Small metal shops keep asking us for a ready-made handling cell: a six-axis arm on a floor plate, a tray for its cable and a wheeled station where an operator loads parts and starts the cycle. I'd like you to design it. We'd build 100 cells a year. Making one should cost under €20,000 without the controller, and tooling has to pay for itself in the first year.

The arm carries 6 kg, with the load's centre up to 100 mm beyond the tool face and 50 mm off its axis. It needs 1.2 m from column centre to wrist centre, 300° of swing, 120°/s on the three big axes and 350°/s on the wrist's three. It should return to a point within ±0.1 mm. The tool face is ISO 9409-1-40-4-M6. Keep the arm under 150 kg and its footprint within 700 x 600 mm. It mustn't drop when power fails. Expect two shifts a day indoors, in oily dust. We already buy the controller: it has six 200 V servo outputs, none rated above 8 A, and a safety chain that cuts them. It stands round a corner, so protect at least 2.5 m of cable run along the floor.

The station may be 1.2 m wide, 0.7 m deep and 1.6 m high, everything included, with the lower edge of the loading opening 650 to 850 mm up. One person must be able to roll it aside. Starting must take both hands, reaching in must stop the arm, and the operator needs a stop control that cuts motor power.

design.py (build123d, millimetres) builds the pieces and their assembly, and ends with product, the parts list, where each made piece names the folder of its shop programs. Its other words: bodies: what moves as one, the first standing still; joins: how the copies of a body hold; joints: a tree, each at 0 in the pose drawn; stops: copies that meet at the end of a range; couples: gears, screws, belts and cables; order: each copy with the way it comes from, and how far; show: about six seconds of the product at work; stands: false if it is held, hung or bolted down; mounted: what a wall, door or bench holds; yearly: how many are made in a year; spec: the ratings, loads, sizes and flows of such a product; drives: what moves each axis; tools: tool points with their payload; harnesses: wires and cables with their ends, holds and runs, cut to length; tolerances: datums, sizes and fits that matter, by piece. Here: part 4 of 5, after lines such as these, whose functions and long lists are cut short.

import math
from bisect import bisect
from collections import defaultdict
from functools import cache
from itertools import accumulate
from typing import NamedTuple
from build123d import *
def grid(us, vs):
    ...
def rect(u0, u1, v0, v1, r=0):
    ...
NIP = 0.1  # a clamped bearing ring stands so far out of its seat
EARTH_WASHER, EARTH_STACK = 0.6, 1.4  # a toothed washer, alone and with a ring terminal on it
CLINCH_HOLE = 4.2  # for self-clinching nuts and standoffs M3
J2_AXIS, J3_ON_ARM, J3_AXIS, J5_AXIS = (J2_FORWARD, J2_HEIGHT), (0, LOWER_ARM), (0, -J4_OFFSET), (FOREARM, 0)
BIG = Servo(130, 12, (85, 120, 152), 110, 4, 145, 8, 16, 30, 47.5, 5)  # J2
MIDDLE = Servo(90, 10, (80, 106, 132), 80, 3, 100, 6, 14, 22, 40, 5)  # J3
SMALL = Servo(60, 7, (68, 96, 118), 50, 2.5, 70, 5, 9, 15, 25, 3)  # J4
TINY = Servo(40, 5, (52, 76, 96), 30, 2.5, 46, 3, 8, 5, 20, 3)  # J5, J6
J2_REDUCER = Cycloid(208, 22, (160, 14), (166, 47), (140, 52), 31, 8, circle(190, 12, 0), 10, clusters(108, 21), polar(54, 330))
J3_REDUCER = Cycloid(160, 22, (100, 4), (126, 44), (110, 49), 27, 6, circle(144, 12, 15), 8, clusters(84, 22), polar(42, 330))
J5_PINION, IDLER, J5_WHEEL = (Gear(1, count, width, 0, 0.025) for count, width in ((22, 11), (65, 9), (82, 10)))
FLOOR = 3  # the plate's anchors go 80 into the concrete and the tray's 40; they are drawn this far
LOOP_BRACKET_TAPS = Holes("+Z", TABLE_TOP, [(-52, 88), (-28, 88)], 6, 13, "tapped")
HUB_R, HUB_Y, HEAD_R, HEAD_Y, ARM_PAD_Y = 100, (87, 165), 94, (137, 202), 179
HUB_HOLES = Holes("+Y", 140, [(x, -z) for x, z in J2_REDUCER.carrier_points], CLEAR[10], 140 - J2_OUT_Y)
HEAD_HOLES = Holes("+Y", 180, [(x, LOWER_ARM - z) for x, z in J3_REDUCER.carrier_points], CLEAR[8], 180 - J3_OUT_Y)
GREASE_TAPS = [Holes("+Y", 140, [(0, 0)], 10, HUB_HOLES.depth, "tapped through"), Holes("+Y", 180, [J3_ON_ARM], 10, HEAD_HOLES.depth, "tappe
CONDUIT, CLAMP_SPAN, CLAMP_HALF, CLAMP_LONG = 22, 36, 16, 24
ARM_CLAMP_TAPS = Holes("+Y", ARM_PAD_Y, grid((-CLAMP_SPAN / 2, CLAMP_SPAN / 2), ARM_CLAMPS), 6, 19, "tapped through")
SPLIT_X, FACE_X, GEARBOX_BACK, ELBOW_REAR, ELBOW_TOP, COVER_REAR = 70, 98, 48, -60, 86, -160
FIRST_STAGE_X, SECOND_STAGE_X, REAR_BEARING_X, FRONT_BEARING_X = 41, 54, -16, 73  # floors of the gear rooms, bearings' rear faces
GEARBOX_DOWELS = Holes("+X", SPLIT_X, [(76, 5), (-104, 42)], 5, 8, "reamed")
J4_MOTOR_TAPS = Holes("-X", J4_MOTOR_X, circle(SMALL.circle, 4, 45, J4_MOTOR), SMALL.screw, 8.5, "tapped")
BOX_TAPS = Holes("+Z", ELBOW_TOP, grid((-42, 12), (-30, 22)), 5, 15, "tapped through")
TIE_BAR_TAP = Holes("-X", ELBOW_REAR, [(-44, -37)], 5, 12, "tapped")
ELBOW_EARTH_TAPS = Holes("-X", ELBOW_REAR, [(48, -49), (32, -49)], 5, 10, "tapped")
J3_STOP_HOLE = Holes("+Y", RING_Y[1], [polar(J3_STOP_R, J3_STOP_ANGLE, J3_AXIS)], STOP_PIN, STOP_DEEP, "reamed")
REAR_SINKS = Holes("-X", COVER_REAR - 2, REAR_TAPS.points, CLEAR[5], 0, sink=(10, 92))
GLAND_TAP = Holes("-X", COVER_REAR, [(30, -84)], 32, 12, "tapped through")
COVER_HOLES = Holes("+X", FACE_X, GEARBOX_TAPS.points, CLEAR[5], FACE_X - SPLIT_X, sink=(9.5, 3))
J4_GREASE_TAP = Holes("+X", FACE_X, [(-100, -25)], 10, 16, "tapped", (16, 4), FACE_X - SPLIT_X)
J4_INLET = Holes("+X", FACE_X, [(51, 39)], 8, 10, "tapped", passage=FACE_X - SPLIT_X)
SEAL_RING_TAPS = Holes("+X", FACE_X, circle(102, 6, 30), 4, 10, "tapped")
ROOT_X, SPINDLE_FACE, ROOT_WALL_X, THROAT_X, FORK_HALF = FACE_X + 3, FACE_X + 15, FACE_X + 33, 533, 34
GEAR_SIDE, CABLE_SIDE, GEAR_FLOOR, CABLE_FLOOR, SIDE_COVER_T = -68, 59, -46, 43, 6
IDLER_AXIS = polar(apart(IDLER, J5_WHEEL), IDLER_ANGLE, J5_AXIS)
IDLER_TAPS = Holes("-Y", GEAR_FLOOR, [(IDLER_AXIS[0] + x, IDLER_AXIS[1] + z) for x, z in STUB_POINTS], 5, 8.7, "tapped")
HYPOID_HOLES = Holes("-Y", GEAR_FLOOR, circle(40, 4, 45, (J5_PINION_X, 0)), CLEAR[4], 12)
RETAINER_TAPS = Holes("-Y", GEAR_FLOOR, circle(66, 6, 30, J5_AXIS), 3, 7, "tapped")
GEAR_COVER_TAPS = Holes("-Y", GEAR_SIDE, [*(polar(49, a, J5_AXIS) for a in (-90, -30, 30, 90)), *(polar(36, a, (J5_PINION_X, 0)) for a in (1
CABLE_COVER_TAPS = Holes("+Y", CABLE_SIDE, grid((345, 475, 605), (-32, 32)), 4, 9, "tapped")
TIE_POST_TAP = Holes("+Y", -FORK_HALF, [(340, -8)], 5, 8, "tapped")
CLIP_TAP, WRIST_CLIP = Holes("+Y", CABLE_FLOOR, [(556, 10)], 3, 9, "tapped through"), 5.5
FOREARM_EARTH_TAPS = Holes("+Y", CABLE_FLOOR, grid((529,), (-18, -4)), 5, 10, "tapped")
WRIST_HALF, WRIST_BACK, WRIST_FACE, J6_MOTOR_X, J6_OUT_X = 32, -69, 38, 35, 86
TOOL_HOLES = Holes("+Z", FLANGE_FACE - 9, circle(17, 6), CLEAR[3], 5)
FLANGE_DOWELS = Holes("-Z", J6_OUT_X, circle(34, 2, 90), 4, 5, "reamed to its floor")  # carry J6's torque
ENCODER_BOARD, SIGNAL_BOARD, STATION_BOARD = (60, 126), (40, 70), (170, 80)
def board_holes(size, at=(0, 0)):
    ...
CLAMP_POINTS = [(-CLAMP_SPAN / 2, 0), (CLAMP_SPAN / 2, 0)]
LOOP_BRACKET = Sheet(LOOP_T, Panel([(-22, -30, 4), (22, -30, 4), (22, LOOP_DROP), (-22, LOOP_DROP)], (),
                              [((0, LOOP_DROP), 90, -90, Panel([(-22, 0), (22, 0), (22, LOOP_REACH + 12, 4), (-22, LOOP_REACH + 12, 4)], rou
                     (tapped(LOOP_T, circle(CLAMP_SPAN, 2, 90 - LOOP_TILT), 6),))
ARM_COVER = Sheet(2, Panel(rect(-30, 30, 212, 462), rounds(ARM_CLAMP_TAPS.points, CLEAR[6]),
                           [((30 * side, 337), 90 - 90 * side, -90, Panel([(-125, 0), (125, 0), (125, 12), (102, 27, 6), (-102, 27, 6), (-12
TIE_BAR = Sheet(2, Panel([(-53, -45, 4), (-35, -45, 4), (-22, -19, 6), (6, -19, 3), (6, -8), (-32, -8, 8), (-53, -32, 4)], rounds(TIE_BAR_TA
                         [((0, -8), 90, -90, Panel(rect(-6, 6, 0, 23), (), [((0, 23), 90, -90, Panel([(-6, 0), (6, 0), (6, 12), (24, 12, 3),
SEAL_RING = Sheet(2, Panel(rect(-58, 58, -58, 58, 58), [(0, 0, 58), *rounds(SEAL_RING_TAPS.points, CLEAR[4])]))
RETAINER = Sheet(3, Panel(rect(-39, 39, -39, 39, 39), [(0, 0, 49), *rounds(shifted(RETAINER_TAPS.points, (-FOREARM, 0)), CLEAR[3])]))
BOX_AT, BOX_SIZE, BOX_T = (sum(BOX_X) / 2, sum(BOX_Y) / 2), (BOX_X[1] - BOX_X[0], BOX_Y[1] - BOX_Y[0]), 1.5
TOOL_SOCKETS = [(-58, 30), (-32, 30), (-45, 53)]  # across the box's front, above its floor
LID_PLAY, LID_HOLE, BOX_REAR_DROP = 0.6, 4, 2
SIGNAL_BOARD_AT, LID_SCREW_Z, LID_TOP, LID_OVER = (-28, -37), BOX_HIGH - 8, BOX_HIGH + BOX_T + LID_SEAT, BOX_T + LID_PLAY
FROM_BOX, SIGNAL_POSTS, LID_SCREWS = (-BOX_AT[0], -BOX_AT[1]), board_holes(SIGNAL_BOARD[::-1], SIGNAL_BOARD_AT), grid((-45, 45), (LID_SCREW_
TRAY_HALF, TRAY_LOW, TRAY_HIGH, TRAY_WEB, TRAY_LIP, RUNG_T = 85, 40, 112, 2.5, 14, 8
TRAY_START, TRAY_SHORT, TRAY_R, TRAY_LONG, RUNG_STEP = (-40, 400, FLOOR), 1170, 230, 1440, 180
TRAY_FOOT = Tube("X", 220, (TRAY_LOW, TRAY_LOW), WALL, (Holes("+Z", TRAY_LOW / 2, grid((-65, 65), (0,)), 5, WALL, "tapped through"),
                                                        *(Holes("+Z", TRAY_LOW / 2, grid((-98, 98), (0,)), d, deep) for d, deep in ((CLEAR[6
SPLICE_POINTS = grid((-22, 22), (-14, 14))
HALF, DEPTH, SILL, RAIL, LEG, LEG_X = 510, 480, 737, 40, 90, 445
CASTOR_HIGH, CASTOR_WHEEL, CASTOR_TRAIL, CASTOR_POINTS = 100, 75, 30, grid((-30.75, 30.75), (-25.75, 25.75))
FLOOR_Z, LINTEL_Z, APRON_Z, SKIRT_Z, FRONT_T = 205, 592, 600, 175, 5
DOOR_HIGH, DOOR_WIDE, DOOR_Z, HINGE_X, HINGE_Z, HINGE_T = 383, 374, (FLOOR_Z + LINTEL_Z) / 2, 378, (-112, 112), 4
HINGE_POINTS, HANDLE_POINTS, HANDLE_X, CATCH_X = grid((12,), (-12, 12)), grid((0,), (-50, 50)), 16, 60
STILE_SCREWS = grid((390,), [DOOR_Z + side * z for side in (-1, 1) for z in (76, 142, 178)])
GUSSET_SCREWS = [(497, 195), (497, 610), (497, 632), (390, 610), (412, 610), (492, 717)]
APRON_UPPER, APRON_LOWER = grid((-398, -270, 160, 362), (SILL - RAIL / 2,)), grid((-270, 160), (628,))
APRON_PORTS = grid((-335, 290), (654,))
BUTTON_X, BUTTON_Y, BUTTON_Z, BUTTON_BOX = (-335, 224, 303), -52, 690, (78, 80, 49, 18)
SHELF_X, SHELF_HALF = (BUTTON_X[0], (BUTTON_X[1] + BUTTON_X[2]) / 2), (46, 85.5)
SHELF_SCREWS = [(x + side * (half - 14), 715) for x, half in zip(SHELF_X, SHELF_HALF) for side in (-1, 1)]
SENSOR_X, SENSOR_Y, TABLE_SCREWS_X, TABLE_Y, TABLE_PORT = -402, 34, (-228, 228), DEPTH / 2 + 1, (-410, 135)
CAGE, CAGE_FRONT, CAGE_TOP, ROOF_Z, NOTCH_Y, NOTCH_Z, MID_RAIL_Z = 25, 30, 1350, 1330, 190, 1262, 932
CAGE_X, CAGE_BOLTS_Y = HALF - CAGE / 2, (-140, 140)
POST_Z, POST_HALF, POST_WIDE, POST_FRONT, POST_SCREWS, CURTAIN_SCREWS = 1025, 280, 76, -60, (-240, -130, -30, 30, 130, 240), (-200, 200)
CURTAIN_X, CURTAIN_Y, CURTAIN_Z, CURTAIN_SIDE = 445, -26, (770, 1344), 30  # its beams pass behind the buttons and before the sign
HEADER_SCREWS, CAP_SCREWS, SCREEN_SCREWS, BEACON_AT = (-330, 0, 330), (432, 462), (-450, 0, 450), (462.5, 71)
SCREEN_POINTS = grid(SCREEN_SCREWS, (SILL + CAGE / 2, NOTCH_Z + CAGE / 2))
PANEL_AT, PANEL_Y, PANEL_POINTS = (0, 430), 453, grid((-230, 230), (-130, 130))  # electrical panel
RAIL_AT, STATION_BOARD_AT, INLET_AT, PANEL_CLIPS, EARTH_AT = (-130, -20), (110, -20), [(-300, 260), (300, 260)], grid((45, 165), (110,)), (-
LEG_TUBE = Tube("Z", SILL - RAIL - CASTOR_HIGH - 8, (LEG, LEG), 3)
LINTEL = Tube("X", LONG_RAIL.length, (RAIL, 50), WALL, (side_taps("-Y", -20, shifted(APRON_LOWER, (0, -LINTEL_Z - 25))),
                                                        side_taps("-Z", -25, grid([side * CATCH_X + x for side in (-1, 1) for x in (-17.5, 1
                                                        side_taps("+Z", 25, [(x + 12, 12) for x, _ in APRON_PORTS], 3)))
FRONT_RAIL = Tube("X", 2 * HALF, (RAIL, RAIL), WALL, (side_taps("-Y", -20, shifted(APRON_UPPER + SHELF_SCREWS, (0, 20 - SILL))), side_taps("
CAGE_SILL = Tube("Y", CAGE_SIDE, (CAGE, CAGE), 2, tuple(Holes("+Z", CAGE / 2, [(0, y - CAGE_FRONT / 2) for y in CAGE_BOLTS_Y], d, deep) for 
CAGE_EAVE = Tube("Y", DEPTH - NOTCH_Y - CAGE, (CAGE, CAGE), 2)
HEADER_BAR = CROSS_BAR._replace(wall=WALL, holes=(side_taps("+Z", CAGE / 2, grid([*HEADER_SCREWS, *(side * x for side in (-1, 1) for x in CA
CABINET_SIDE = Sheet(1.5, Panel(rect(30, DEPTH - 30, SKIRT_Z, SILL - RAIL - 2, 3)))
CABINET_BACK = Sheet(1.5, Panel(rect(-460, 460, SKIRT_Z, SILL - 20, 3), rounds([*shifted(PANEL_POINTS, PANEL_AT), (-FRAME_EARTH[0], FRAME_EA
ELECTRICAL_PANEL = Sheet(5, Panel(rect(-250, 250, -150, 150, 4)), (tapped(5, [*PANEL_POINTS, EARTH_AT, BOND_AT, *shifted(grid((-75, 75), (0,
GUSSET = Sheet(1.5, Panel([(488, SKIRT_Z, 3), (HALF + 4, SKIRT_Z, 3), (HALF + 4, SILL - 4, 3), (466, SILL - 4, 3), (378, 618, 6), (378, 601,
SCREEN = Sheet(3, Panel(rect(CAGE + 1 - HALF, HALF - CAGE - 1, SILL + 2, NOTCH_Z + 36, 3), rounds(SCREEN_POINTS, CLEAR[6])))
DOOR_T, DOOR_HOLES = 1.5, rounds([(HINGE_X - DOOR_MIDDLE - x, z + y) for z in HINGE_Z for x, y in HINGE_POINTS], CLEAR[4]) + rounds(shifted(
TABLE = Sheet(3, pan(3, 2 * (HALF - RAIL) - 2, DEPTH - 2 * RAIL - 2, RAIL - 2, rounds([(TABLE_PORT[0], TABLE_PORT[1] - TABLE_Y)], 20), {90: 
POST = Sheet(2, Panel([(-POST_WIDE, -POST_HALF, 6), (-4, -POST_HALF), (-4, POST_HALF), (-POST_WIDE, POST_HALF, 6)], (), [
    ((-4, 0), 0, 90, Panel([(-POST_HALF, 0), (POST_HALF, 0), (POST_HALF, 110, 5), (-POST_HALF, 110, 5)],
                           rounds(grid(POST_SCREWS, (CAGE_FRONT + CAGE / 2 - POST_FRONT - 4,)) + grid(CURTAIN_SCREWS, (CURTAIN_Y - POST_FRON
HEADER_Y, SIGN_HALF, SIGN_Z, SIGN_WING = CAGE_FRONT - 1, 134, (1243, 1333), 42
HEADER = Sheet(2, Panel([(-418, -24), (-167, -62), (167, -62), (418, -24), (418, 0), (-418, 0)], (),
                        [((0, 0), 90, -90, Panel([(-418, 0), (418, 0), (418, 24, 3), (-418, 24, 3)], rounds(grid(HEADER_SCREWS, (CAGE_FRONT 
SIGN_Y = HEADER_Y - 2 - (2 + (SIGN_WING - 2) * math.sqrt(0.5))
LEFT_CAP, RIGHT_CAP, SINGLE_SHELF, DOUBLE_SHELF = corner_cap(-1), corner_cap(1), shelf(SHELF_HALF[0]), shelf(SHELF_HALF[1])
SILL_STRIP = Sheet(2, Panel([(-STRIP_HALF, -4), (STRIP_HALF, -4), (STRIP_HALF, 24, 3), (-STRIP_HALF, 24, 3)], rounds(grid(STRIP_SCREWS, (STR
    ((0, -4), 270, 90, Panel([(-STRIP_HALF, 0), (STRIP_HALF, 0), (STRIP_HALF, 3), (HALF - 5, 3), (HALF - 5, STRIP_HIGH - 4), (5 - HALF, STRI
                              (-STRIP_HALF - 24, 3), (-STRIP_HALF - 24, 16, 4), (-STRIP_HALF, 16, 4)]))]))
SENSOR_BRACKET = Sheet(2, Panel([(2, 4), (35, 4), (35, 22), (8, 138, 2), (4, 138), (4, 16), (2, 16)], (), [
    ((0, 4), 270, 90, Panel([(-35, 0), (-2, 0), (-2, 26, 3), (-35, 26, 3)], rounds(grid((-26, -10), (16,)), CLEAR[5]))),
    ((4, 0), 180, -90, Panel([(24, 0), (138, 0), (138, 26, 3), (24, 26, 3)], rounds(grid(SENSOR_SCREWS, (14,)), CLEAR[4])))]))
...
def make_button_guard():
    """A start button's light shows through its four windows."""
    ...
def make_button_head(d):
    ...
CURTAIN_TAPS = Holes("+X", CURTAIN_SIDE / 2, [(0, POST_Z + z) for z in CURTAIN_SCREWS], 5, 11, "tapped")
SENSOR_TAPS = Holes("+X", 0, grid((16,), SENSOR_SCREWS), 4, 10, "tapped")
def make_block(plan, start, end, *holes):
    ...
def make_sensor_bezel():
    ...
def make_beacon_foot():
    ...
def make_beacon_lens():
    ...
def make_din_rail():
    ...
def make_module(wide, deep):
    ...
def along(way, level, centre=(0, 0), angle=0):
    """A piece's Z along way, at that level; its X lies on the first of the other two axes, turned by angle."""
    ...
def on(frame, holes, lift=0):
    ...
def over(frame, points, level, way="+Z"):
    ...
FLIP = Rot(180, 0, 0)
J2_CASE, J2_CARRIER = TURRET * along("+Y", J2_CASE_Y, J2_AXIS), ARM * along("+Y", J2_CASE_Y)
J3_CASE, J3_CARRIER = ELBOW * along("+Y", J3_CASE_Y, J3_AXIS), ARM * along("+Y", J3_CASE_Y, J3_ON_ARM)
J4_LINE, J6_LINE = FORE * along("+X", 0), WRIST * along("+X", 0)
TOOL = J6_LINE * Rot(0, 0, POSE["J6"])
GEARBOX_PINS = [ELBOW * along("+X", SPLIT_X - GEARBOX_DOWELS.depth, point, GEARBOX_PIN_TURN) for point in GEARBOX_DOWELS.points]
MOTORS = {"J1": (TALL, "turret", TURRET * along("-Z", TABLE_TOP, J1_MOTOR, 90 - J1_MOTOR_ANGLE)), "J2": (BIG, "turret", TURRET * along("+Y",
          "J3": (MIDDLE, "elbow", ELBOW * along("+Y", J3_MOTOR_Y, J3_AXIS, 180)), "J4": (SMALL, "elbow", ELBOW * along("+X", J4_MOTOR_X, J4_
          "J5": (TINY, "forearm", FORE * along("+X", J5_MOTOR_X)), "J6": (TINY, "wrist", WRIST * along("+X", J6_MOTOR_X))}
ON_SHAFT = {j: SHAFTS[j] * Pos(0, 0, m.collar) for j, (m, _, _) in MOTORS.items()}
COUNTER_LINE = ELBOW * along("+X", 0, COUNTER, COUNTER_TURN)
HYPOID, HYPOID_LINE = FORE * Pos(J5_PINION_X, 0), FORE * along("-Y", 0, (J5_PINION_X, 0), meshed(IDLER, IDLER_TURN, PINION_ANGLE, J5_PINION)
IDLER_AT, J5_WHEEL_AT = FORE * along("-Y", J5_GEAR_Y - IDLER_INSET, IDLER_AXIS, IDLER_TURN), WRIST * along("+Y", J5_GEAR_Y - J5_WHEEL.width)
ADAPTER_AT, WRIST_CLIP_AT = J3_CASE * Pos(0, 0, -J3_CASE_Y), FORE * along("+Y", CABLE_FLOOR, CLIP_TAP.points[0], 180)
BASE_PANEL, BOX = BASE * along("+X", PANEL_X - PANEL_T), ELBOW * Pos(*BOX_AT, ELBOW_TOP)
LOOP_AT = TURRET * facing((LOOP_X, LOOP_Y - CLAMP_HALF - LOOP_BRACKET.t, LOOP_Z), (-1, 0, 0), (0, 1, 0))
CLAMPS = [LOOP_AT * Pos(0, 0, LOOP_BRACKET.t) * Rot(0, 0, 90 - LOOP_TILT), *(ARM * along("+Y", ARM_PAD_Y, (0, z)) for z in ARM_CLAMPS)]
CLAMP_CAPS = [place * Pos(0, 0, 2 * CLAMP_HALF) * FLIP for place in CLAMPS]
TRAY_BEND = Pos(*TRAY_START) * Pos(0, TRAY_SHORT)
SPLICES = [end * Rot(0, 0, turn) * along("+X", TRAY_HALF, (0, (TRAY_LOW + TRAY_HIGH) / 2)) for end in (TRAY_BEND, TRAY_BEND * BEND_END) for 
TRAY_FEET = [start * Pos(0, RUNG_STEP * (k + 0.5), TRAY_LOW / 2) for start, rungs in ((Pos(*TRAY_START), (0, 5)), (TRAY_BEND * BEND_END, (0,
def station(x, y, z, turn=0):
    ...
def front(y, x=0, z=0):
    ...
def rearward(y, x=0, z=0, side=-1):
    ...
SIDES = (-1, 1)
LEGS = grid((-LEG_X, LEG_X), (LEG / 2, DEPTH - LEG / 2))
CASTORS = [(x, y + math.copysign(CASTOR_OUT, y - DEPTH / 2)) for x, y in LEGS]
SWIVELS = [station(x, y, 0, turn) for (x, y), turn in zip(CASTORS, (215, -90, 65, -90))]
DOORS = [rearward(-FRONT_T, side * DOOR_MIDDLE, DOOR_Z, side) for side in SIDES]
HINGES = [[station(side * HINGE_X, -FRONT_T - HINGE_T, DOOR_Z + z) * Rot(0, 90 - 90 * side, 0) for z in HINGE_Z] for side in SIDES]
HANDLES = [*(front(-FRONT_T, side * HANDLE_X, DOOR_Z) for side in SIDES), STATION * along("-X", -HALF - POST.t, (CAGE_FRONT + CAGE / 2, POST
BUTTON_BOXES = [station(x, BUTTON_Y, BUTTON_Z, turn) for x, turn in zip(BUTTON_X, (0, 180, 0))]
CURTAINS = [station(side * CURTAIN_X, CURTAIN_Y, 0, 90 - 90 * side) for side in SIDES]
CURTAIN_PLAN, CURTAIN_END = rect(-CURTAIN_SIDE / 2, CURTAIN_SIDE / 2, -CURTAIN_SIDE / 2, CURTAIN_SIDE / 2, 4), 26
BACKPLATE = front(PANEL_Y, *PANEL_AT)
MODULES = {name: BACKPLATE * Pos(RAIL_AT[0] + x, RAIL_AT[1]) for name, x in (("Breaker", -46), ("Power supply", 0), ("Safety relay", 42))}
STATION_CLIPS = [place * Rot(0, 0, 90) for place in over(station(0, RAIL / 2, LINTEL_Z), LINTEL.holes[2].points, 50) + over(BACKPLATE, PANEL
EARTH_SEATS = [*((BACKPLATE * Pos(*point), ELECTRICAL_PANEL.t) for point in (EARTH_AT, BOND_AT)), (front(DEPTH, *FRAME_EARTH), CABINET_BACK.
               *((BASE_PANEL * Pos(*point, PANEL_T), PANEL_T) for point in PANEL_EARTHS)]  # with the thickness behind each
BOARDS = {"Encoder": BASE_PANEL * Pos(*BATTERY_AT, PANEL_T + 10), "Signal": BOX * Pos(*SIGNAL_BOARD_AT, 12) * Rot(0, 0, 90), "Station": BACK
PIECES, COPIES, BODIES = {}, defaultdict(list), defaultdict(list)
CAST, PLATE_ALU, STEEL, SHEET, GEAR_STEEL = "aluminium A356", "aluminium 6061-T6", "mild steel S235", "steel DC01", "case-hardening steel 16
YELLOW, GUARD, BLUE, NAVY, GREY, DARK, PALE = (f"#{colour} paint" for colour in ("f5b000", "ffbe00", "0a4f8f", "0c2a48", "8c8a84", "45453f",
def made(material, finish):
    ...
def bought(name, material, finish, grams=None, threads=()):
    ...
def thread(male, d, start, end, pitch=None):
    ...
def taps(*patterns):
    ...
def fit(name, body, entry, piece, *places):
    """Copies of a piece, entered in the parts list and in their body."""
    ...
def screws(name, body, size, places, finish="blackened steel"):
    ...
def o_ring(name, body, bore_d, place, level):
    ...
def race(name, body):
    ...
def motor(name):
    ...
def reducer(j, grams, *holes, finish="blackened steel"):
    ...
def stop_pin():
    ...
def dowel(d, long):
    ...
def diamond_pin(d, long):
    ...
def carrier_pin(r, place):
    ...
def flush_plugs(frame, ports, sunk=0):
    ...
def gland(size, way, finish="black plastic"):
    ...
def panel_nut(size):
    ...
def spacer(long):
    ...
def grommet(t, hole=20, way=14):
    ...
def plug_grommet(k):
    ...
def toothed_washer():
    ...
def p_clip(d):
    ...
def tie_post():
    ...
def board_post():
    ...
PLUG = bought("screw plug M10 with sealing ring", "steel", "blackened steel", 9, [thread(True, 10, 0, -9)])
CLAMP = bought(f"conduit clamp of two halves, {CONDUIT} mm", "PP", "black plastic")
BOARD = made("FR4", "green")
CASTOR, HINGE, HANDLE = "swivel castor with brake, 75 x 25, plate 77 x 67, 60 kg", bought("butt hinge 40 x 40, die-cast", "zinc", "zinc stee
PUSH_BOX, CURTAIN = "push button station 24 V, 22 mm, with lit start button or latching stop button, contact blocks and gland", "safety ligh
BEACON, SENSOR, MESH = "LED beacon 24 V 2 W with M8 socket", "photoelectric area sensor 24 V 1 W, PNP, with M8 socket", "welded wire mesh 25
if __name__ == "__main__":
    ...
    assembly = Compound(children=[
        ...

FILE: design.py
        *fit("Loop bracket", "turret", made(STEEL, YELLOW), make_loop_bracket(), LOOP_AT),  # Loop bracket
        *screws("Loop bracket screw", "turret", "ISO4762 M6x16", on(TURRET, LOOP_BRACKET_TAPS, LOOP_BRACKET.t)),  # Loop bracket screw
        *fit("Loop clamp", "turret", CLAMP, make_clamp_half(), CLAMPS[0], CLAMP_CAPS[0]),  # Loop clamp
        *screws("Loop clamp screw", "turret", "ISO7380 M6x40", over(CLAMPS[0], CLAMP_POINTS, 2 * CLAMP_HALF)),  # Loop clamp screw
        *fit("J2 case", "turret", reducer("J2", 5600), make_reducer_case(J2_REDUCER), J2_CASE),  # J2 case
        *o_ring("J2 case O-ring", "turret", J2_REDUCER.spigot[0] + 6, J2_CASE, 0.8),  # J2 case O-ring
        *screws("J2 case screw", "turret", "ISO4762 M8x40", on(J2_CASE, case_holes(J2_REDUCER))),  # J2 case screw
        *fit("J2 carrier", "lower arm", reducer("J2", 5200, carrier_taps(J2_REDUCER)), make_reducer_carrier(J2_REDUCER), J2_CARRIER),  # J2 carrier
        *fit("J2 dowel", "lower arm", *carrier_pin(J2_REDUCER, J2_CARRIER)),  # J2 dowel
        *o_ring("J2 carrier O-ring", "lower arm", J2_REDUCER.bore + 13, J2_CARRIER, J2_REDUCER.carrier[1] - 0.8),  # J2 carrier O-ring
        *fit("J2 input", "J2 rotor", reducer("J2", 190, finish="bright steel"), make_input_gear(J2_REDUCER.bore - 1, BIG), ON_SHAFT["J2"]),  # J2 input
        *screws("J2 input screw", "J2 rotor", "ISO4762 M5x35", [ON_SHAFT["J2"] * Pos(0, 0, INPUT_LONG)]),  # J2 input screw
        *motor("J2 stator"),  # J2 stator
        *motor("J2 rotor"),  # J2 rotor
        *motor("J2 brake"),  # J2 brake
        *motor("J2 encoder"),  # J2 encoder
        *o_ring("J2 motor O-ring", "turret", BIG.pilot + 3, MOTORS["J2"][2], -0.8),  # J2 motor O-ring
        *screws("J2 motor screw", "turret", "ISO4762 M8x25", over(MOTORS["J2"][2], motor_points(BIG), -BIG.flange, "-Z")),  # J2 motor screw
        *fit("Lower arm", "lower arm", made(CAST, YELLOW), make_lower_arm(), ARM),  # Lower arm
        *screws("Hub screw", "lower arm", "ISO4762 M10x50", on(ARM, HUB_HOLES)),  # Hub screw
        *screws("Head screw", "lower arm", "ISO4762 M8x40", on(ARM, HEAD_HOLES)),  # Head screw
        *fit("Grease plug", "lower arm", PLUG, make_screw_plug(), *(on(ARM, tap)[0] for tap in GREASE_TAPS)),  # Grease plug
        *fit("Arm clamp", "lower arm", CLAMP, make_clamp_half(), *CLAMPS[1:], *CLAMP_CAPS[1:]),  # Arm clamp
        *fit("Arm cover", "lower arm", made(SHEET, YELLOW), make_arm_cover(), ARM * along("+Y", ARM_PAD_Y + 2 * CLAMP_HALF, angle=180)),  # Arm cover
        *screws("Arm cover screw", "lower arm", "ISO7380 M6x45", on(ARM, ARM_CLAMP_TAPS, 2 * CLAMP_HALF + ARM_COVER.t)),  # Arm cover screw
        *fit("J3 carrier", "lower arm", reducer("J3", 3100, carrier_taps(J3_REDUCER)), make_reducer_carrier(J3_REDUCER), J3_CARRIER),  # J3 carrier
        *fit("J3 dowel", "lower arm", *carrier_pin(J3_REDUCER, J3_CARRIER)),  # J3 dowel
        *o_ring("J3 carrier O-ring", "lower arm", J3_REDUCER.bore + 13, J3_CARRIER, J3_REDUCER.carrier[1] - 0.8),  # J3 carrier O-ring
        *fit("J3 case", "elbow", reducer("J3", 2800), make_reducer_case(J3_REDUCER), J3_CASE),  # J3 case
        *o_ring("J3 case O-ring", "elbow", J3_REDUCER.spigot[0] + 6, J3_CASE, 0.8),  # J3 case O-ring
        *screws("J3 case screw", "elbow", "ISO4762 M6x45", on(J3_CASE, case_holes(J3_REDUCER))),  # J3 case screw
        *fit("Motor adapter", "elbow", made(PLATE_ALU, YELLOW), make_motor_adapter(), ADAPTER_AT),  # Motor adapter
        *fit("J3 outlet plug", "elbow", *flush_plugs(ADAPTER_AT, J3_OUTLET, 0.5)),  # J3 outlet plug
        *fit("J3 input", "J3 rotor", reducer("J3", 130, finish="bright steel"), make_input_gear(J3_REDUCER.bore - 1, MIDDLE), ON_SHAFT["J3"]),  # J3 input
        *screws("J3 input screw", "J3 rotor", "ISO4762 M5x35", [ON_SHAFT["J3"] * Pos(0, 0, INPUT_LONG)]),  # J3 input screw
        *motor("J3 stator"),  # J3 stator
        *motor("J3 rotor"),  # J3 rotor
        *motor("J3 brake"),  # J3 brake
        *motor("J3 encoder"),  # J3 encoder
        *o_ring("J3 motor O-ring", "elbow", MIDDLE.pilot + 3, MOTORS["J3"][2], -0.8),  # J3 motor O-ring
        *screws("J3 motor screw", "elbow", "ISO4762 M6x20", over(MOTORS["J3"][2], motor_points(MIDDLE), -MIDDLE.flange, "-Z")),  # J3 motor screw
        *fit("Elbow housing", "elbow", made(CAST, YELLOW), make_elbow_housing(), ELBOW),  # Elbow housing
        *fit("J3 stop", "elbow", *stop_pin(), *on(ELBOW, J3_STOP_HOLE)),  # J3 stop
        *fit("Power grommet", "elbow", *plug_grommet(0)),  # Power grommet
        *fit("Encoder grommet", "elbow", *plug_grommet(1)),  # Encoder grommet
        *motor("J4 stator"),  # J4 stator
        *motor("J4 rotor"),  # J4 rotor
        *motor("J4 brake"),  # J4 brake
        *motor("J4 encoder"),  # J4 encoder
        *o_ring("J4 motor O-ring", "elbow", SMALL.pilot + 3, MOTORS["J4"][2], -0.8),  # J4 motor O-ring
        *screws("J4 motor screw", "elbow", "ISO4762 M5x14", on(ELBOW, J4_MOTOR_TAPS, SMALL.flange)),  # J4 motor screw
        *fit("J4 pinion", "J4 rotor", made(GEAR_STEEL, "ground steel"), make_j4_pinion(), ON_SHAFT["J4"]),  # J4 pinion
        *fit("Countershaft", "J4 countershaft", made(GEAR_STEEL, "ground steel"), make_countershaft(), COUNTER_LINE),  # Countershaft
        *fit("Counter key", "J4 countershaft", bought("parallel key DIN 6885 A 4 x 4 x 8", "steel", "bright steel"), make_key(COUNTER_KEY), COUNTER_LINE),  # Counter key
        *fit("Counter wheel", "J4 countershaft", made(GEAR_STEEL, "ground steel"), make_counter_wheel(), COUNTER_LINE * Pos(0, 0, COUNTER_WHEEL_X[0])),  # Counter wheel
        *race("Counter bearing inner", "J4 countershaft"),  # Counter bearing inner
        *race("Counter bearing outer", "elbow"),  # Counter bearing outer
        *fit("Gearbox cover", "elbow", made(PLATE_ALU, YELLOW), make_gearbox_cover(), ELBOW),  # Gearbox cover
        *fit("J4 grease plug", "elbow", PLUG, make_screw_plug(), *on(ELBOW, J4_GREASE_TAP)),  # J4 grease plug
        *fit("J4 inlet plug", "elbow", *flush_plugs(ELBOW, J4_INLET)),  # J4 inlet plug
        *fit("Gearbox dowel", "elbow", *dowel(5, 16), GEARBOX_PINS[0]),  # Gearbox dowel
        *fit("Gearbox diamond pin", "elbow", *diamond_pin(GEARBOX_DOWELS.d, 2 * GEARBOX_DOWELS.depth), GEARBOX_PINS[1]),  # Gearbox diamond pin
        *screws("Gearbox screw", "elbow", "ISO4762 M5x35", on(ELBOW, COVER_HOLES)),  # Gearbox screw
        *race("J4 front bearing inner", "forearm"),  # J4 front bearing inner
        *race("J4 front bearing outer", "elbow"),  # J4 front bearing outer
        *race("J4 rear bearing inner", "forearm"),  # J4 rear bearing inner
        *race("J4 rear bearing outer", "elbow"),  # J4 rear bearing outer
        *fit("J4 seal", "elbow", bought(f"rotary shaft seal {SEAL_LAND} x 68 x 8, type A, nbr", "rubber NBR", "black rubber", 30), make_shaft_seal(SEAL_LAND, 68), ELBOW * along("-X", FACE_X)),  # J4 seal
        *fit("Seal ring", "elbow", made(SHEET, YELLOW), make_seal_ring(), ELBOW * along("+X", FACE_X)),  # Seal ring

        *screws("Seal ring screw", "elbow", "ISO7380 M4x10", on(ELBOW, SEAL_RING_TAPS, SEAL_RING.t)),  # Seal ring screw
        *fit("Tie bar", "elbow", made(SHEET, "zinc steel"), make_tie_bar(), ELBOW * along("+X", ELBOW_REAR - TIE_BAR.t)),  # Tie bar
        *screws("Tie bar screw", "elbow", "ISO4762 M5x12", on(ELBOW, TIE_BAR_TAP, TIE_BAR.t)),  # Tie bar screw
        *fit("Elbow earth washer", "elbow", *toothed_washer(), *on(ELBOW, ELBOW_EARTH_TAPS)),  # Elbow earth washer
        *screws("Elbow earth screw", "elbow", "ISO4762 M5x10", on(ELBOW, ELBOW_EARTH_TAPS, EARTH_STACK), "zinc steel"),  # Elbow earth screw
        *fit("Rear cover", "elbow", made(CAST, YELLOW), make_rear_cover(), ELBOW),  # Rear cover
        *screws("Rear cover screw", "elbow", "ISO4762 M5x20", on(ELBOW, REAR_SINKS)),  # Rear cover screw
        *fit("Conduit gland", "elbow", *gland(32, CONDUIT), *on(ELBOW, GLAND_TAP)),  # Conduit gland
        *fit("Junction box", "elbow", made(SHEET, PALE), make_junction_box(), BOX),  # Junction box
        *screws("Box screw", "elbow", "ISO7380 M5x10", on(ELBOW, BOX_TAPS, BOX_T)),  # Box screw
        *fit("Box lid", "elbow", made(SHEET, PALE), make_box_lid(), BOX * Pos(LID_PLAY, 0, LID_TOP) * FLIP),  # Box lid
        *fit("Lid nut", "elbow", {"bought": "CLINCH M3"}, make_clinch_nut(), *over(BOX, LID_SCREWS, BOX_T - BOX_SIZE[0] / 2, "+X")),  # Lid nut
        *screws("Lid screw", "elbow", "ISO7380 M3x6", over(BOX, LID_SCREWS, -BOX_SIZE[0] / 2 - BOX_T, "-X"), "zinc steel"),  # Lid screw
        *fit("Tool socket", "elbow", bought("M12 panel socket with leads, M16 thread", "brass", "dark nickel", 22, [thread(True, 16, 0, -10, 1.5)]), make_tool_socket(), *over(BOX, TOOL_SOCKETS, BOX_SIZE[0] / 2, "+X")),  # Tool socket
        *fit("Tool socket nut", "elbow", *panel_nut(16), *over(BOX, TOOL_SOCKETS, BOX_SIZE[0] / 2 - BOX_T, "-X")),  # Tool socket nut
        *fit("Signal board", "elbow", BOARD, make_signal_board(), BOARDS["Signal"]),  # Signal board
        *fit("Signal board post", "elbow", {"bought": "STANDOFF M3x12"}, make_ring(3, CLINCH_HOLE, 12), *over(BOX, SIGNAL_POSTS, 0)),  # Signal board post
        *screws("Signal board screw", "elbow", "ISO4762 M3x6", over(BOARDS["Signal"], board_holes(SIGNAL_BOARD), 1.6)),  # Signal board screw
        *fit("Spindle", "forearm", {**made("alloy steel 42CrMo4", "bright steel"), "threads": [thread(True, REAR_SEAT, SPINDLE_END, REAR_BEARING_X, 1.5)]}, make_spindle(), J4_LINE),  # Spindle
        *fit("Spindle key", "forearm", bought("parallel key DIN 6885 A 6 x 6 x 10", "steel", "bright steel"), make_key(SPINDLE_KEY), J4_LINE),  # Spindle key
        *fit("J4 wheel", "forearm", made(GEAR_STEEL, "ground steel"), make_j4_wheel(), J4_LINE * Pos(0, 0, WHEEL_X)),  # J4 wheel
        *fit("Wheel circlip", "forearm", {**bought("circlip DIN 471, 42 x 1.75", "spring steel", "blackened steel"), "flexible": True}, make_circlip(), J4_LINE),  # Wheel circlip
        *fit("Lock nut", "forearm", bought("self-locking bearing nut KM8, M40 x 1.5", "steel", "blackened steel", 85, [thread(False, 40, 0, 9, 1.5)]), make_lock_nut(), FORE * along("-X", REAR_BEARING_X)),  # Lock nut
        *screws("Spindle screw", "forearm", "ISO4762 M5x16", on(J4_LINE, SPINDLE_SINKS)),  # Spindle screw
        *fit("Forearm", "forearm", made(CAST, YELLOW), make_forearm(), FORE),  # Forearm
        *fit("Tie post", "forearm", *tie_post(), FORE * along("+Y", -FORK_HALF, TIE_POST_TAP.points[0])),  # Tie post
        *fit("J5 case", "forearm", reducer("J5", 330, *HYPOID_TAPS, finish="aluminium"), make_hypoid_case(), HYPOID),  # J5 case
        *fit("J5 input", "J5 rotor", reducer("J5", 25, finish="bright steel"), make_input_gear(14, TINY, 27), ON_SHAFT["J5"]),  # J5 input
        *fit("J5 output", "J5 pinion", reducer("J5", 120, finish="bright steel"), make_hypoid_output(), HYPOID_LINE),  # J5 output
        *screws("J5 case screw", "forearm", "ISO4762 M4x20", on(FORE, HYPOID_HOLES)),  # J5 case screw
        *motor("J5 stator"),  # J5 stator
        *motor("J5 rotor"),  # J5 rotor
        *motor("J5 brake"),  # J5 brake
        *motor("J5 encoder"),  # J5 encoder
        *screws("J5 motor screw", "forearm", "ISO4762 M3x10", on(HYPOID, HYPOID_TAPS[1], TINY.flange)),  # J5 motor screw
        *fit("J5 pinion", "J5 pinion", made(GEAR_STEEL, "ground steel"), make_j5_pinion(), HYPOID_LINE * Pos(0, 0, -J5_GEAR_Y - 0.5)),  # J5 pinion
        *fit("Idler stub", "forearm", made("steel C45", "bright steel"), make_idler_stub(), FORE * along("-Y", GEAR_FLOOR, IDLER_AXIS)),  # Idler stub
        *screws("Stub screw", "forearm", "ISO7380 M5x12", on(FORE, IDLER_TAPS, STUB_FLANGE)),  # Stub screw
        *fit("Idler", "J5 idler", made(GEAR_STEEL, "ground steel"), make_idler(), IDLER_AT),  # Idler
        *race("Idler bearing inner", "forearm"),  # Idler bearing inner
        *race("Idler bearing outer", "J5 idler"),  # Idler bearing outer
        *fit("Idler circlip", "J5 idler", {**bought("circlip DIN 472, 30 x 1.2", "spring steel", "blackened steel"), "flexible": True}, make_idler_circlip(), IDLER_AT),  # Idler circlip
        *fit("Idler washer", "forearm", bought("shaft end washer 5.3 x 13.5 x 1.2", "steel", "zinc steel"), make_ring(5.3, 13.5, 1.2), IDLER_AT * Pos(0, 0, IDLER.width)),  # Idler washer
        *screws("Idler screw", "forearm", "ISO7380 M5x10", [IDLER_AT * Pos(0, 0, IDLER.width + 1.2)]),  # Idler screw
        *race("J5 bearing inner", "wrist"),  # J5 bearing inner
        *race("J5 bearing outer", "forearm"),  # J5 bearing outer
        *fit("Retainer", "forearm", made(STEEL, "blackened steel"), make_retainer(), FORE * along("-Y", GEAR_FLOOR - NIP, J5_AXIS)),  # Retainer
        *screws("Retainer screw", "forearm", "ISO4762 M3x8", on(FORE, RETAINER_TAPS, RETAINER.t + NIP)),  # Retainer screw
        *race("Trunnion bearing inner", "wrist"),  # Trunnion bearing inner
        *race("Trunnion bearing outer", "forearm"),  # Trunnion bearing outer
        *fit("Wire clip", "forearm", *p_clip(WRIST_CLIP), WRIST_CLIP_AT),  # Wire clip
        *screws("Wire clip screw", "forearm", "ISO7380 M3x8", on(FORE, CLIP_TAP, 2)),  # Wire clip screw
        *fit("Forearm earth washer", "forearm", *toothed_washer(), *on(FORE, FOREARM_EARTH_TAPS)),  # Forearm earth washer
        *screws("Forearm earth screw", "forearm", "ISO4762 M5x10", on(FORE, FOREARM_EARTH_TAPS, EARTH_STACK), "zinc steel"),  # Forearm earth screw
        *fit("Gear cover", "forearm", made(PLATE_ALU, YELLOW), make_gear_cover(), FORE * along("-Y", GEAR_SIDE)),  # Gear cover
        *screws("Gear cover screw", "forearm", "ISO7380 M4x10", on(FORE, GEAR_COVER_TAPS, 3)),  # Gear cover screw
        *fit("J5 grease plug", "forearm", *flush_plugs(FORE * along("-Y", GEAR_SIDE), J5_GREASE_TAPS)),  # J5 grease plug
        *fit("Cable cover", "forearm", made(PLATE_ALU, YELLOW), make_cable_cover(), FORE * along("+Y", CABLE_SIDE)),  # Cable cover
        *screws("Cable cover screw", "forearm", "ISO7380 M4x10", on(FORE, CABLE_COVER_TAPS, 3), "zinc steel"),  # Cable cover screw
        *fit("Wrist body", "wrist", made(CAST, YELLOW), make_wrist_body(), WRIST),  # Wrist body
        *fit("Wrist shim", "wrist", made("steel C45", "bright steel"), make_wrist_shim(), WRIST * along("-Y", -WRIST_HALF)),  # Wrist shim
        *fit("J5 wheel", "wrist", made(GEAR_STEEL, "ground steel"), make_j5_wheel(), J5_WHEEL_AT),  # J5 wheel
        *fit("J5 wheel dowel", "wrist", *dowel(5, 20), *on(J5_WHEEL_AT, J5_DOWELS, -40)),  # J5 wheel dowel
        *screws("J5 wheel screw", "wrist", "ISO4762 M4x35", on(J5_WHEEL_AT, J5_HOLES)),  # J5 wheel screw
        *fit("Trunnion", "wrist", made("steel C45", "blackened steel"), make_trunnion(), WRIST * along("+Y", 0)),  # Trunnion
        *fit("J6 case", "wrist", reducer("J6", 430, J6_MOTOR_TAPS), make_wave_case(), J6_LINE),  # J6 case
        *screws("J6 case screw", "wrist", "ISO4762 M4x20", on(J6_LINE, J6_HOLES)),  # J6 case screw
        *fit("J6 input", "J6 rotor", reducer("J6", 40, finish="bright steel"), make_input_gear(24, TINY, 24), ON_SHAFT["J6"]),  # J6 input
        *motor("J6 stator"),  # J6 stator
        *motor("J6 rotor"),  # J6 rotor
        *motor("J6 brake"),  # J6 brake
        *motor("J6 encoder"),  # J6 encoder
        *screws("J6 motor screw", "wrist", "ISO4762 M3x10", on(J6_LINE, J6_MOTOR_TAPS, TINY.flange)),  # J6 motor screw
        *fit("J6 output", "flange", reducer("J6", 150, J6_OUT_TAPS), make_wave_output(), TOOL),  # J6 output
        *fit("Tool flange", "flange", made("steel C45", "blackened steel"), make_tool_flange(), TOOL),  # Tool flange
        *fit("Flange dowel", "flange", *diamond_pin(FLANGE_DOWELS.d, 2 * FLANGE_DOWELS.depth), *over(TOOL, FLANGE_DOWELS.points, FLANGE_DOWELS.at + FLANGE_DOWELS.depth, "-Z")),  # Flange dowel
        *screws("Tool flange screw", "flange", "ISO4762 M3x10", on(TOOL, TOOL_HOLES)),  # Tool flange screw
        *fit("Tray foot", "frame", made(STEEL, "zinc steel"), make_tray_foot(), *TRAY_FEET),  # Tray foot
        *fit("Tray anchor", "frame", bought("concrete screw 6 with socket head", "steel", "zinc steel", 4, [thread(True, 6, -TRAY_FOOT.wall, -TRAY_FOOT.wall - FLOOR, -3)]), make_screw("ISO4762", 6, TRAY_FOOT.wall + FLOOR), *(place for foot in TRAY_FEET for place in on(foot, TRAY_FOOT.holes[1], TRAY_FOOT.wall - TRAY_LOW))),  # Tray anchor
        *fit("Short tray", "frame", bought(f"cable ladder 170 x 72, {TRAY_SHORT} long", "aluminium", "aluminium"), make_tray(TRAY_SHORT), Pos(*TRAY_START)),  # Short tray
        *fit("Tray bend", "frame", bought("cable ladder 170 x 72, flat bend 90", "aluminium", "aluminium"), make_tray_bend(), TRAY_BEND),  # Tray bend
        *fit("Long tray", "frame", bought(f"cable ladder 170 x 72, {TRAY_LONG} long", "aluminium", "aluminium"), make_tray(TRAY_LONG), TRAY_BEND * BEND_END),  # Long tray
        *screws("Tray screw", "frame", "ISO7380 M5x16", [place for foot in TRAY_FEET for place in on(foot, TRAY_FOOT.holes[0], RUNG_T)], "zinc steel"),  # Tray screw
        *fit("Splice plate", "frame", made(STEEL, "zinc steel"), make_splice_plate(), *SPLICES),  # Splice plate
        *screws("Splice screw", "frame", "ISO7380 M5x8", [place for plate in SPLICES for place in over(plate, SPLICE_POINTS, -TRAY_WEB, "-Z")], "zinc steel"),  # Splice screw
        *fit("Leg tube", "frame", made(STEEL, BLUE), make_leg_tube(), *(station(x, y, SILL - RAIL - LEG_TUBE.length / 2) for x, y in LEGS)),  # Leg tube
        *fit("Castor plate", "frame", made(STEEL, BLUE), make_castor_plate(), *(station(x, y, CASTOR_HIGH, 180 * (y > DEPTH / 2)) for x, y in LEGS)),  # Castor plate
        *fit("Long rail", "frame", made(STEEL, BLUE), make_long_rail(), *(station(0, y, FLOOR_Z - RAIL / 2) for y in (RAIL / 2, DEPTH - RAIL / 2))),  # Long rail
        *fit("Short rail", "frame", made(STEEL, BLUE), make_short_rail(), *(station(side * (LEG_X + (LEG - RAIL) / 2), DEPTH / 2, FLOOR_Z - RAIL / 2) for side in SIDES)),  # Short rail
        *fit("Jamb", "frame", made(STEEL, BLUE), make_jamb(), *(station(side * STILE_SCREWS[0][0], 10, DOOR_Z) for side in SIDES)),  # Jamb
        *fit("Lintel", "frame", made(STEEL, BLUE), make_lintel(), station(0, RAIL / 2, LINTEL_Z + 25)),  # Lintel
        *fit("Front rail", "frame", made(STEEL, BLUE), make_front_rail(), station(0, RAIL / 2, SILL - RAIL / 2)),  # Front rail
        *fit("Rear rail", "frame", made(STEEL, BLUE), make_rear_rail(), station(0, DEPTH - RAIL / 2, SILL - RAIL / 2, 180)),  # Rear rail
        *fit("Side rail", "frame", made(STEEL, BLUE), make_side_rail(), *(station(side * (HALF - RAIL / 2), DEPTH / 2, SILL - RAIL / 2, 90 * side) for side in SIDES)),  # Side rail
        *fit("Cabinet floor", "frame", made(SHEET, BLUE), make_cabinet_floor(), station(0, 0, FLOOR_Z)),  # Cabinet floor
        *fit("Cabinet side", "frame", made(SHEET, BLUE), make_cabinet_side(), *(STATION * along("+X", x) for x in (-LEG_X - LEG / 2 - CABINET_SIDE.t, LEG_X + LEG / 2))),  # Cabinet side
        *fit("Cabinet back", "frame", made(SHEET, BLUE), make_cabinet_back(), rearward(DEPTH)),  # Cabinet back
        *fit("Castor top", "frame", bought(CASTOR, "zinc steel", "zinc steel", 150), make_castor_top(), *(station(x, y, 0) for x, y in CASTORS)),  # Castor top
        *fit("Castor fork", "swivel {}", bought(CASTOR, "zinc steel", "zinc steel", 170), make_castor_fork(), *SWIVELS),  # Castor fork
        *fit("Castor wheel", "wheel {}", bought(CASTOR, "PA6", "black plastic", 100), make_castor_wheel(), *SWIVELS),  # Castor wheel
        *screws("Castor screw", "frame", "ISO7380 M6x10", [place for x, y in CASTORS for place in over(station(x, y, 0), CASTOR_POINTS, CASTOR_HIGH - 2.5, "-Z")], "zinc steel"),  # Castor screw
        *fit("Table", "frame", made(STEEL, "#5c5b56 paint"), make_table(), station(0, TABLE_Y, SILL - RAIL)),  # Table
        *screws("Table screw", "frame", "ISO7380 M5x10", [front(DEPTH - RAIL - TABLE.t, x, SILL - RAIL / 2 + 3) for x in TABLE_SCREWS_X]),  # Table screw
        *fit("Stile", "frame", made(STEEL, NAVY), make_stile(), rearward(-FRONT_T), front(0)),  # Stile
        *screws("Stile screw", "frame", "ISO7380 M5x12", [front(-FRONT_T, side * x, z) for side in SIDES for x, z in STILE_SCREWS], "zinc steel"),  # Stile screw
        *fit("Apron", "frame", made(STEEL, GREY), make_apron(), front(0)),  # Apron
        *screws("Apron screw", "frame", "ISO7380 M5x12", over(front(0), APRON_UPPER + APRON_LOWER, FRONT_T)),  # Apron screw
        *fit("Apron grommet", "frame", *grommet(FRONT_T), *over(front(0), APRON_PORTS, 0)),  # Apron grommet
        *fit("Table grommet", "frame", *grommet(TABLE.t), station(*TABLE_PORT, SILL - RAIL)),  # Table grommet
        *fit("Gusset", "frame", made(SHEET, GUARD), make_gusset(), rearward(-FRONT_T - GUSSET.t), front(-FRONT_T)),  # Gusset
        *screws("Gusset screw", "frame", "ISO7380 M5x6", [front(-FRONT_T - GUSSET.t, side * x, z) for side in SIDES for x, z in GUSSET_SCREWS]),  # Gusset screw
        *fit("Fixed leaf", "frame", HINGE, make_hinge_leaf(1), *HINGES[0], *HINGES[1]),  # Fixed leaf
        *screws("Fixed leaf screw", "frame", "ISO10642 M4x8", [place for hinge in HINGES[0] + HINGES[1] for place in over(hinge, HINGE_POINTS, 0, "-Y")]),  # Fixed leaf screw
        *fit("Left door", "left door", made(SHEET, GUARD), make_left_door(), DOORS[0]),  # Left door
        *fit("Door leaf", "left door", HINGE, make_hinge_leaf(-1), *HINGES[0]),  # Door leaf
        *screws("Door leaf screw", "left door", "ISO10642 M4x10", [place for hinge in HINGES[0] for place in over(hinge * Rot(0, 180, 0), HINGE_POINTS, 0, "-Y")]),  # Door leaf screw
        *fit("Door leaf nut", "left door", {"bought": "ISO4032 M4"}, make_nut(4, 7, 3.2), *(place for hinge in HINGES[0] for place in over(hinge * Rot(0, 180, 0), HINGE_POINTS, HINGE_T + DOOR_T, "+Y"))),  # Door leaf nut
        *fit("Door handle", "left door", HANDLE, make_handle(), HANDLES[0]),  # Door handle
        *screws("Door handle screw", "left door", "ISO4762 M5x16", over(HANDLES[0], HANDLE_POINTS, 8), "zinc steel"),  # Door handle screw
        *fit("Door handle nut", "left door", {"bought": "ISO4032 M5"}, make_nut(5, 8, 4.7), *over(HANDLES[0], HANDLE_POINTS, -DOOR_T, "-Z")),  # Door handle nut
        *fit("Right door", "right door", made(SHEET, GUARD), make_right_door(), DOORS[1]),  # Right door
        *fit("Door leaf", "right door", HINGE, make_hinge_leaf(-1), *HINGES[1]),  # Door leaf
        *screws("Door leaf screw", "right door", "ISO10642 M4x10", [place for hinge in HINGES[1] for place in over(hinge * Rot(0, 180, 0), HINGE_POINTS, 0, "-Y")]),  # Door leaf screw
        *fit("Door leaf nut", "right door", {"bought": "ISO4032 M4"}, make_nut(4, 7, 3.2), *(place for hinge in HINGES[1] for place in over(hinge * Rot(0, 180, 0), HINGE_POINTS, HINGE_T + DOOR_T, "+Y"))),  # Door leaf nut
        *fit("Door handle", "right door", HANDLE, make_handle(), HANDLES[1]),  # Door handle
        *screws("Door handle screw", "right door", "ISO4762 M5x16", over(HANDLES[1], HANDLE_POINTS, 8), "zinc steel"),  # Door handle screw
        *fit("Door handle nut", "right door", {"bought": "ISO4032 M5"}, make_nut(5, 8, 4.7), *over(HANDLES[1], HANDLE_POINTS, -DOOR_T, "-Z")),  # Door handle nut
        *fit("Catch", "frame", bought("magnetic catch 46 x 30, 4 kg", "ABS", "white plastic", 22), make_catch(), *(station(side * CATCH_X, 0, LINTEL_Z) for side in SIDES)),  # Catch
        *screws("Catch screw", "frame", "ISO7380 M3x8", on(station(0, RAIL / 2, LINTEL_Z + 25), LINTEL.holes[1], 3)),  # Catch screw
        *fit("Front upright", "frame", made(STEEL, DARK), make_front_upright(), *(station(side * CAGE_X, CAGE_FRONT + CAGE / 2, (SILL + CAGE_TOP) / 2, 90 - 90 * side) for side in SIDES)),  # Front upright
        *fit("Rear upright", "frame", made(STEEL, DARK), make_rear_upright(), *(station(side * CAGE_X, DEPTH - CAGE / 2, (SILL + ROOF_Z) / 2) for side in SIDES)),  # Rear upright
        *fit("Cage sill", "frame", made(STEEL, DARK), make_cage_sill(), *(station(side * CAGE_X, (CAGE_FRONT + DEPTH) / 2, SILL + CAGE / 2) for side in SIDES)),  # Cage sill
        *fit("Cage bar", "frame", made(STEEL, DARK), make_cage_bar(), *(station(side * CAGE_X, (CAGE_FRONT + DEPTH) / 2, MID_RAIL_Z) for side in SIDES)),  # Cage bar
        *fit("Cage eave", "frame", made(STEEL, DARK), make_cage_eave(), *(station(side * CAGE_X, NOTCH_Y + CAGE_EAVE.length / 2, ROOF_Z - CAGE / 2) for side in SIDES)),  # Cage eave
        *fit("Notch post", "frame", made(STEEL, DARK), make_notch_post(), *(station(side * CAGE_X, NOTCH_Y - CAGE / 2, (NOTCH_Z + ROOF_Z) / 2) for side in SIDES)),  # Notch post
        *fit("Notch bar", "frame", made(STEEL, DARK), make_notch_bar(), *(station(side * CAGE_X, (CAGE_FRONT + NOTCH_Y) / 2, NOTCH_Z + CAGE / 2) for side in SIDES)),  # Notch bar
        *fit("Cross bar", "frame", made(STEEL, DARK), make_cross_bar(), station(0, DEPTH - CAGE / 2, ROOF_Z - CAGE / 2)),  # Cross bar
        *fit("Screen bar", "frame", made(STEEL, DARK), make_screen_bar(), *(station(0, DEPTH - CAGE / 2, z + CAGE / 2) for z in (SILL, NOTCH_Z))),  # Screen bar
        *fit("Header bar", "frame", made(STEEL, DARK), make_header_bar(), station(0, CAGE_FRONT + CAGE / 2, CAGE_TOP - CAGE / 2)),  # Header bar
        *fit("Side mesh", "frame", bought(f"{MESH}, 403 x 578", STEEL, DARK, 1020), make_mesh(16, 23, (6, 2)), *(STATION * along("+X", x, (CAGE_FRONT + CAGE + 2, SILL + 11)) for x in (-HALF - 3, HALF))),  # Side mesh
        *fit("Roof mesh", "frame", bought(f"{MESH}, 1003 x 403", STEEL, DARK, 1830), make_mesh(40, 16), station(-501.5, CAGE_FRONT + CAGE + 2, ROOF_Z)),  # Roof mesh
        *fit("Rear mesh", "frame", bought(f"{MESH}, 1003 x 53", STEEL, DARK, 280), make_mesh(40, 2), front(DEPTH + 3, -501.5, ROOF_Z - 54)),  # Rear mesh
        *screws("Cage bolt", "frame", "ISO4762 M5x10", over(STATION, grid((-CAGE_X, CAGE_X), [DEPTH / 2 + y for y in CAGE_BOLTS_Y]), SILL + CAGE_SILL.wall)),  # Cage bolt
        *fit("Screen", "frame", made("ABS V0", "#040604 plastic"), make_screen(), front(DEPTH - CAGE)),  # Screen
        *screws("Screen screw", "frame", "ISO7380 M5x10", over(front(DEPTH - CAGE), SCREEN_POINTS, SCREEN.t)),  # Screen screw
        *fit("Post", "frame", made(SHEET, GUARD), make_post(), *(rearward(POST_FRONT, side * (HALF + POST.t), POST_Z, side) for side in SIDES)),  # Post
        *screws("Left post screw", "frame", "ISO7380 M5x8", over(STATION, [(CAGE_FRONT + CAGE / 2, POST_Z + z) for z in POST_SCREWS if not 0 < z < 200], -HALF - POST.t, "-X")),  # Left post screw
        *screws("Right post screw", "frame", "ISO7380 M5x8", over(STATION, [(CAGE_FRONT + CAGE / 2, POST_Z + z) for z in POST_SCREWS], HALF + POST.t, "+X")),  # Right post screw
        *fit("Side handle", "frame", HANDLE, make_handle(), HANDLES[2]),  # Side handle
        *screws("Side handle screw", "frame", "ISO4762 M5x16", over(HANDLES[2], HANDLE_POINTS, 8)),  # Side handle screw
        *fit("Light curtain", "frame", bought(CURTAIN, "aluminium", YELLOW, 520, taps(CURTAIN_TAPS)), make_block(CURTAIN_PLAN, CURTAIN_Z[0] + CURTAIN_END, CURTAIN_Z[1] - CURTAIN_END, CURTAIN_TAPS), *CURTAINS),  # Light curtain
        *fit("Curtain end", "frame", bought(CURTAIN, "PA6", "black plastic", 20), make_block(CURTAIN_PLAN, 0, CURTAIN_END), *(place * Pos(0, 0, z) for place in CURTAINS for z in (CURTAIN_Z[0], CURTAIN_Z[1] - CURTAIN_END))),  # Curtain end
        *fit("Curtain lens", "frame", bought(CURTAIN, "acrylic", "black plastic", 12), make_block(rect(-CURTAIN_SIDE / 2 - 1, -CURTAIN_SIDE / 2, -9, 9), CURTAIN_Z[0] + CURTAIN_END, CURTAIN_Z[1] - CURTAIN_END), *CURTAINS),  # Curtain lens
        *fit("Curtain spacer", "frame", *spacer(round(HALF - CURTAIN_X - CURTAIN_SIDE / 2)), *(place for curtain in CURTAINS for place in on(curtain, CURTAIN_TAPS))),  # Curtain spacer
        *screws("Curtain screw", "frame", "ISO4762 M5x60", [place for curtain in CURTAINS for place in over(curtain, CURTAIN_TAPS.points, HALF + POST.t - CURTAIN_X, "+X")]),  # Curtain screw
        *fit("Header", "frame", made(SHEET, GUARD), make_header(), front(HEADER_Y, 0, CAGE_TOP - HEADER.t)),  # Header
        *fit("Sign", "frame", made(SHEET, GUARD), make_sign(), front(SIGN_Y)),  # Sign
        *fit("Left cap", "frame", made(SHEET, GUARD), make_left_cap(), station(0, 0, CAGE_TOP)),  # Left cap
        *fit("Right cap", "frame", made(SHEET, GUARD), make_right_cap(), station(0, 0, CAGE_TOP)),  # Right cap
        *screws("Header screw", "frame", "ISO7380 M5x8", on(station(0, CAGE_FRONT + CAGE / 2, CAGE_TOP - CAGE / 2), HEADER_BAR.holes[0], HEADER.t), "zinc steel"),  # Header screw
        *fit("Beacon", "frame", bought(BEACON, "PC", "#4a1518 plastic", 25, [thread(True, 16, 0, -11, 1.5)]), make_beacon_foot(), station(*BEACON_AT, CAGE_TOP + RIGHT_CAP.t)),  # Beacon

        *fit("Beacon lens", "frame", bought(BEACON, "PC", "#2c3430 plastic", 20), make_beacon_lens(), station(*BEACON_AT, CAGE_TOP + RIGHT_CAP.t)),  # Beacon lens
        *fit("Beacon nut", "frame", *panel_nut(16), station(*BEACON_AT, CAGE_TOP) * FLIP),  # Beacon nut
        *fit("Single shelf", "frame", made(STEEL, GUARD), make_single_shelf(), station(SHELF_X[0], 0, BUTTON_Z - SINGLE_SHELF.t)),  # Single shelf
        *fit("Double shelf", "frame", made(STEEL, GUARD), make_double_shelf(), station(SHELF_X[1], 0, BUTTON_Z - DOUBLE_SHELF.t)),  # Double shelf
        *screws("Shelf screw", "frame", "ISO7380 M5x16", over(front(0), SHELF_SCREWS, FRONT_T + SINGLE_SHELF.t)),  # Shelf screw
        *fit("Button box", "frame", bought(PUSH_BOX, "PC", "#878b82 plastic", 95, taps(BUTTON_BOX_TAPS)), make_button_box(), *BUTTON_BOXES),  # Button box
        *fit("Button lid", "frame", bought(PUSH_BOX, "PC", "#a5aba4 plastic", 45), make_button_lid(), *BUTTON_BOXES),  # Button lid
        *fit("Button gland", "frame", bought(PUSH_BOX, "PA6", "white plastic", 9), make_gland(16, 5), *(place * along("+X", BUTTON_BOX[0] / 2 - 0.5, (0, 32)) for place in BUTTON_BOXES)),  # Button gland
        *fit("Button body", "frame", bought(PUSH_BOX, "PA6", "chrome", 55), make_button_body(), *(place * Pos(0, 0, BUTTON_TOP) for place in BUTTON_BOXES)),  # Button body
        *fit("Button guard", "frame", bought(PUSH_BOX, "zinc", "chrome", 14), make_button_guard(), *(place * Pos(0, 0, BUTTON_TOP) * Rot(0, 0, 45) for place in BUTTON_BOXES[:2])),  # Button guard
        *fit("Start button", "frame", bought(PUSH_BOX, "PC", "#10d890 plastic", 8), make_button_head(22.5), *(place * Pos(0, 0, BUTTON_TOP) for place in BUTTON_BOXES[:2])),  # Start button
        *fit("Stop button", "frame", bought(PUSH_BOX, "PC", "#7a1420 plastic", 10), make_button_head(33), BUTTON_BOXES[2] * Pos(0, 0, BUTTON_TOP)),  # Stop button
        *screws("Button box screw", "frame", "ISO7380 M4x12", [place for case in BUTTON_BOXES for place in on(case, BUTTON_BOX_TAPS, SINGLE_SHELF.t)]),  # Button box screw
        *fit("Sensor bracket", "frame", made(SHEET, GUARD), make_sensor_bracket(), front(SENSOR_Y, SENSOR_X, SILL)),  # Sensor bracket
        *screws("Sensor bracket screw", "frame", "ISO7380 M5x8", on(station(0, RAIL / 2, SILL - RAIL / 2), FRONT_RAIL.holes[1], SENSOR_BRACKET.t)),  # Sensor bracket screw
        *fit("Sill strip", "frame", made(SHEET, GUARD), make_sill_strip(), station(0, 0, SILL)),  # Sill strip
        *screws("Sill strip screw", "frame", "ISO7380 M5x8", on(station(0, RAIL / 2, SILL - RAIL / 2), FRONT_RAIL.holes[2], SILL_STRIP.t)),  # Sill strip screw
        *fit("Part sensor", "frame", bought(SENSOR, "ABS", "black plastic", 70, taps(SENSOR_TAPS)), make_block(rect(-16, 0, 4, 28, 2), 10, 134, SENSOR_TAPS), station(SENSOR_X, SENSOR_Y, SILL)),  # Part sensor
        *fit("Sensor bezel", "frame", bought(SENSOR, "zinc", "chrome", 3), make_sensor_bezel(), front(SENSOR_Y + 4, SENSOR_X - 8, SILL + 124)),  # Sensor bezel
        *screws("Sensor screw", "frame", "ISO7380 M4x10", on(station(SENSOR_X, SENSOR_Y, SILL), SENSOR_TAPS, SENSOR_BRACKET.t)),  # Sensor screw
        *fit("Electrical panel", "frame", made(STEEL, "zinc steel"), make_electrical_panel(), BACKPLATE * Pos(0, 0, -ELECTRICAL_PANEL.t)),  # Electrical panel
        *fit("Panel spacer", "frame", *spacer(DEPTH - PANEL_Y - ELECTRICAL_PANEL.t), *over(BACKPLATE, PANEL_POINTS, -ELECTRICAL_PANEL.t, "-Z")),  # Panel spacer
        *screws("Panel spacer screw", "frame", "ISO7380 M5x30", over(rearward(DEPTH, *PANEL_AT), PANEL_POINTS, CABINET_BACK.t), "zinc steel"),  # Panel spacer screw
        *fit("Cable clip", "frame", *p_clip(11), *STATION_CLIPS),  # Cable clip
        *screws("Cable clip screw", "frame", "ISO7380 M3x6", [place * Pos(0, 0, 2) for place in STATION_CLIPS]),  # Cable clip screw
        *screws("Earth stud", "frame", "ISO4762 M5x16", [seat * along("-Z", -t - EARTH_WASHER) for seat, t in EARTH_SEATS], "zinc steel"),  # Earth stud
        *fit("Earth lock washer", "frame", *toothed_washer(), *(seat * along("-Z", -t) for seat, t in EARTH_SEATS)),  # Earth lock washer
        *fit("Earth nut", "frame", {"bought": "ISO4032 M5"}, make_nut(5, 8, 4.7), *(seat * Pos(0, 0, 0.8) for seat, _ in EARTH_SEATS)),  # Earth nut
        *fit("DIN rail", "frame", bought("DIN rail 35 x 7.5 x 170", "zinc steel", "zinc steel"), make_din_rail(), BACKPLATE * Pos(*RAIL_AT)),  # DIN rail
        *screws("DIN rail screw", "frame", "ISO7380 M5x8", over(BACKPLATE * Pos(*RAIL_AT), grid((-75, 75), (0,)), 1), "zinc steel"),  # DIN rail screw
        *fit("Breaker", "frame", bought("two-pole circuit breaker and isolator 230 V 4 A, with rail clip", "PA6", "light grey plastic", 220), make_module(36, 72), MODULES["Breaker"]),  # Breaker
        *fit("Power supply", "frame", bought("power supply 230 V to 24 V 60 W, with rail clip", "PC", "grey plastic", 300), make_module(45, 100), MODULES["Power supply"]),  # Power supply
        *fit("Safety relay", "frame", bought("two-channel safety relay 24 V 3 W, with monitored start and rail clip", "PA6", "yellow plastic", 190), make_module(22.5, 110), MODULES["Safety relay"]),  # Safety relay
        *fit("Station board", "frame", BOARD, make_station_board(), BOARDS["Station"]),  # Station board
        *fit("Station board post", "frame", *board_post(), *over(BOARDS["Station"], board_holes(STATION_BOARD), -10)),  # Station board post
        *screws("Station board screw", "frame", "ISO4762 M3x6", over(BOARDS["Station"], board_holes(STATION_BOARD), 1.6)),  # Station board screw
        *fit("Inlet gland", "frame", *gland(20, 8), *(rearward(DEPTH + CABINET_BACK.t, x, z) for x, z in INLET_AT)),  # Inlet gland
        *fit("Inlet nut", "frame", *panel_nut(20), *(front(DEPTH, x, z) for x, z in INLET_AT)),  # Inlet nut
    ])


# ================================================================ product
def at(frame, *point):
    return [round(v, 3) for v in (frame * Pos(*point)).position]


def toward(frame, way):
    way = outward(way) if isinstance(way, str) else Vector(*way).normalized()
    return [round(v, 6) for v in (frame * Pos(way)).position - frame.position]


def named(names):
    """Copies by name; a piece's name stands for all its copies."""
    return [copy for name in names.split(", ") for copy in COPIES.get(name, [name])]


def put(names, frame=None, way="+Z", travel=60):
    """Steps, parted by semicolons, that come from one side."""
    return [{"put": named(step), **({"from": toward(frame, way), "travel": travel} if frame is not None else {})} for step in names.split("; ")]
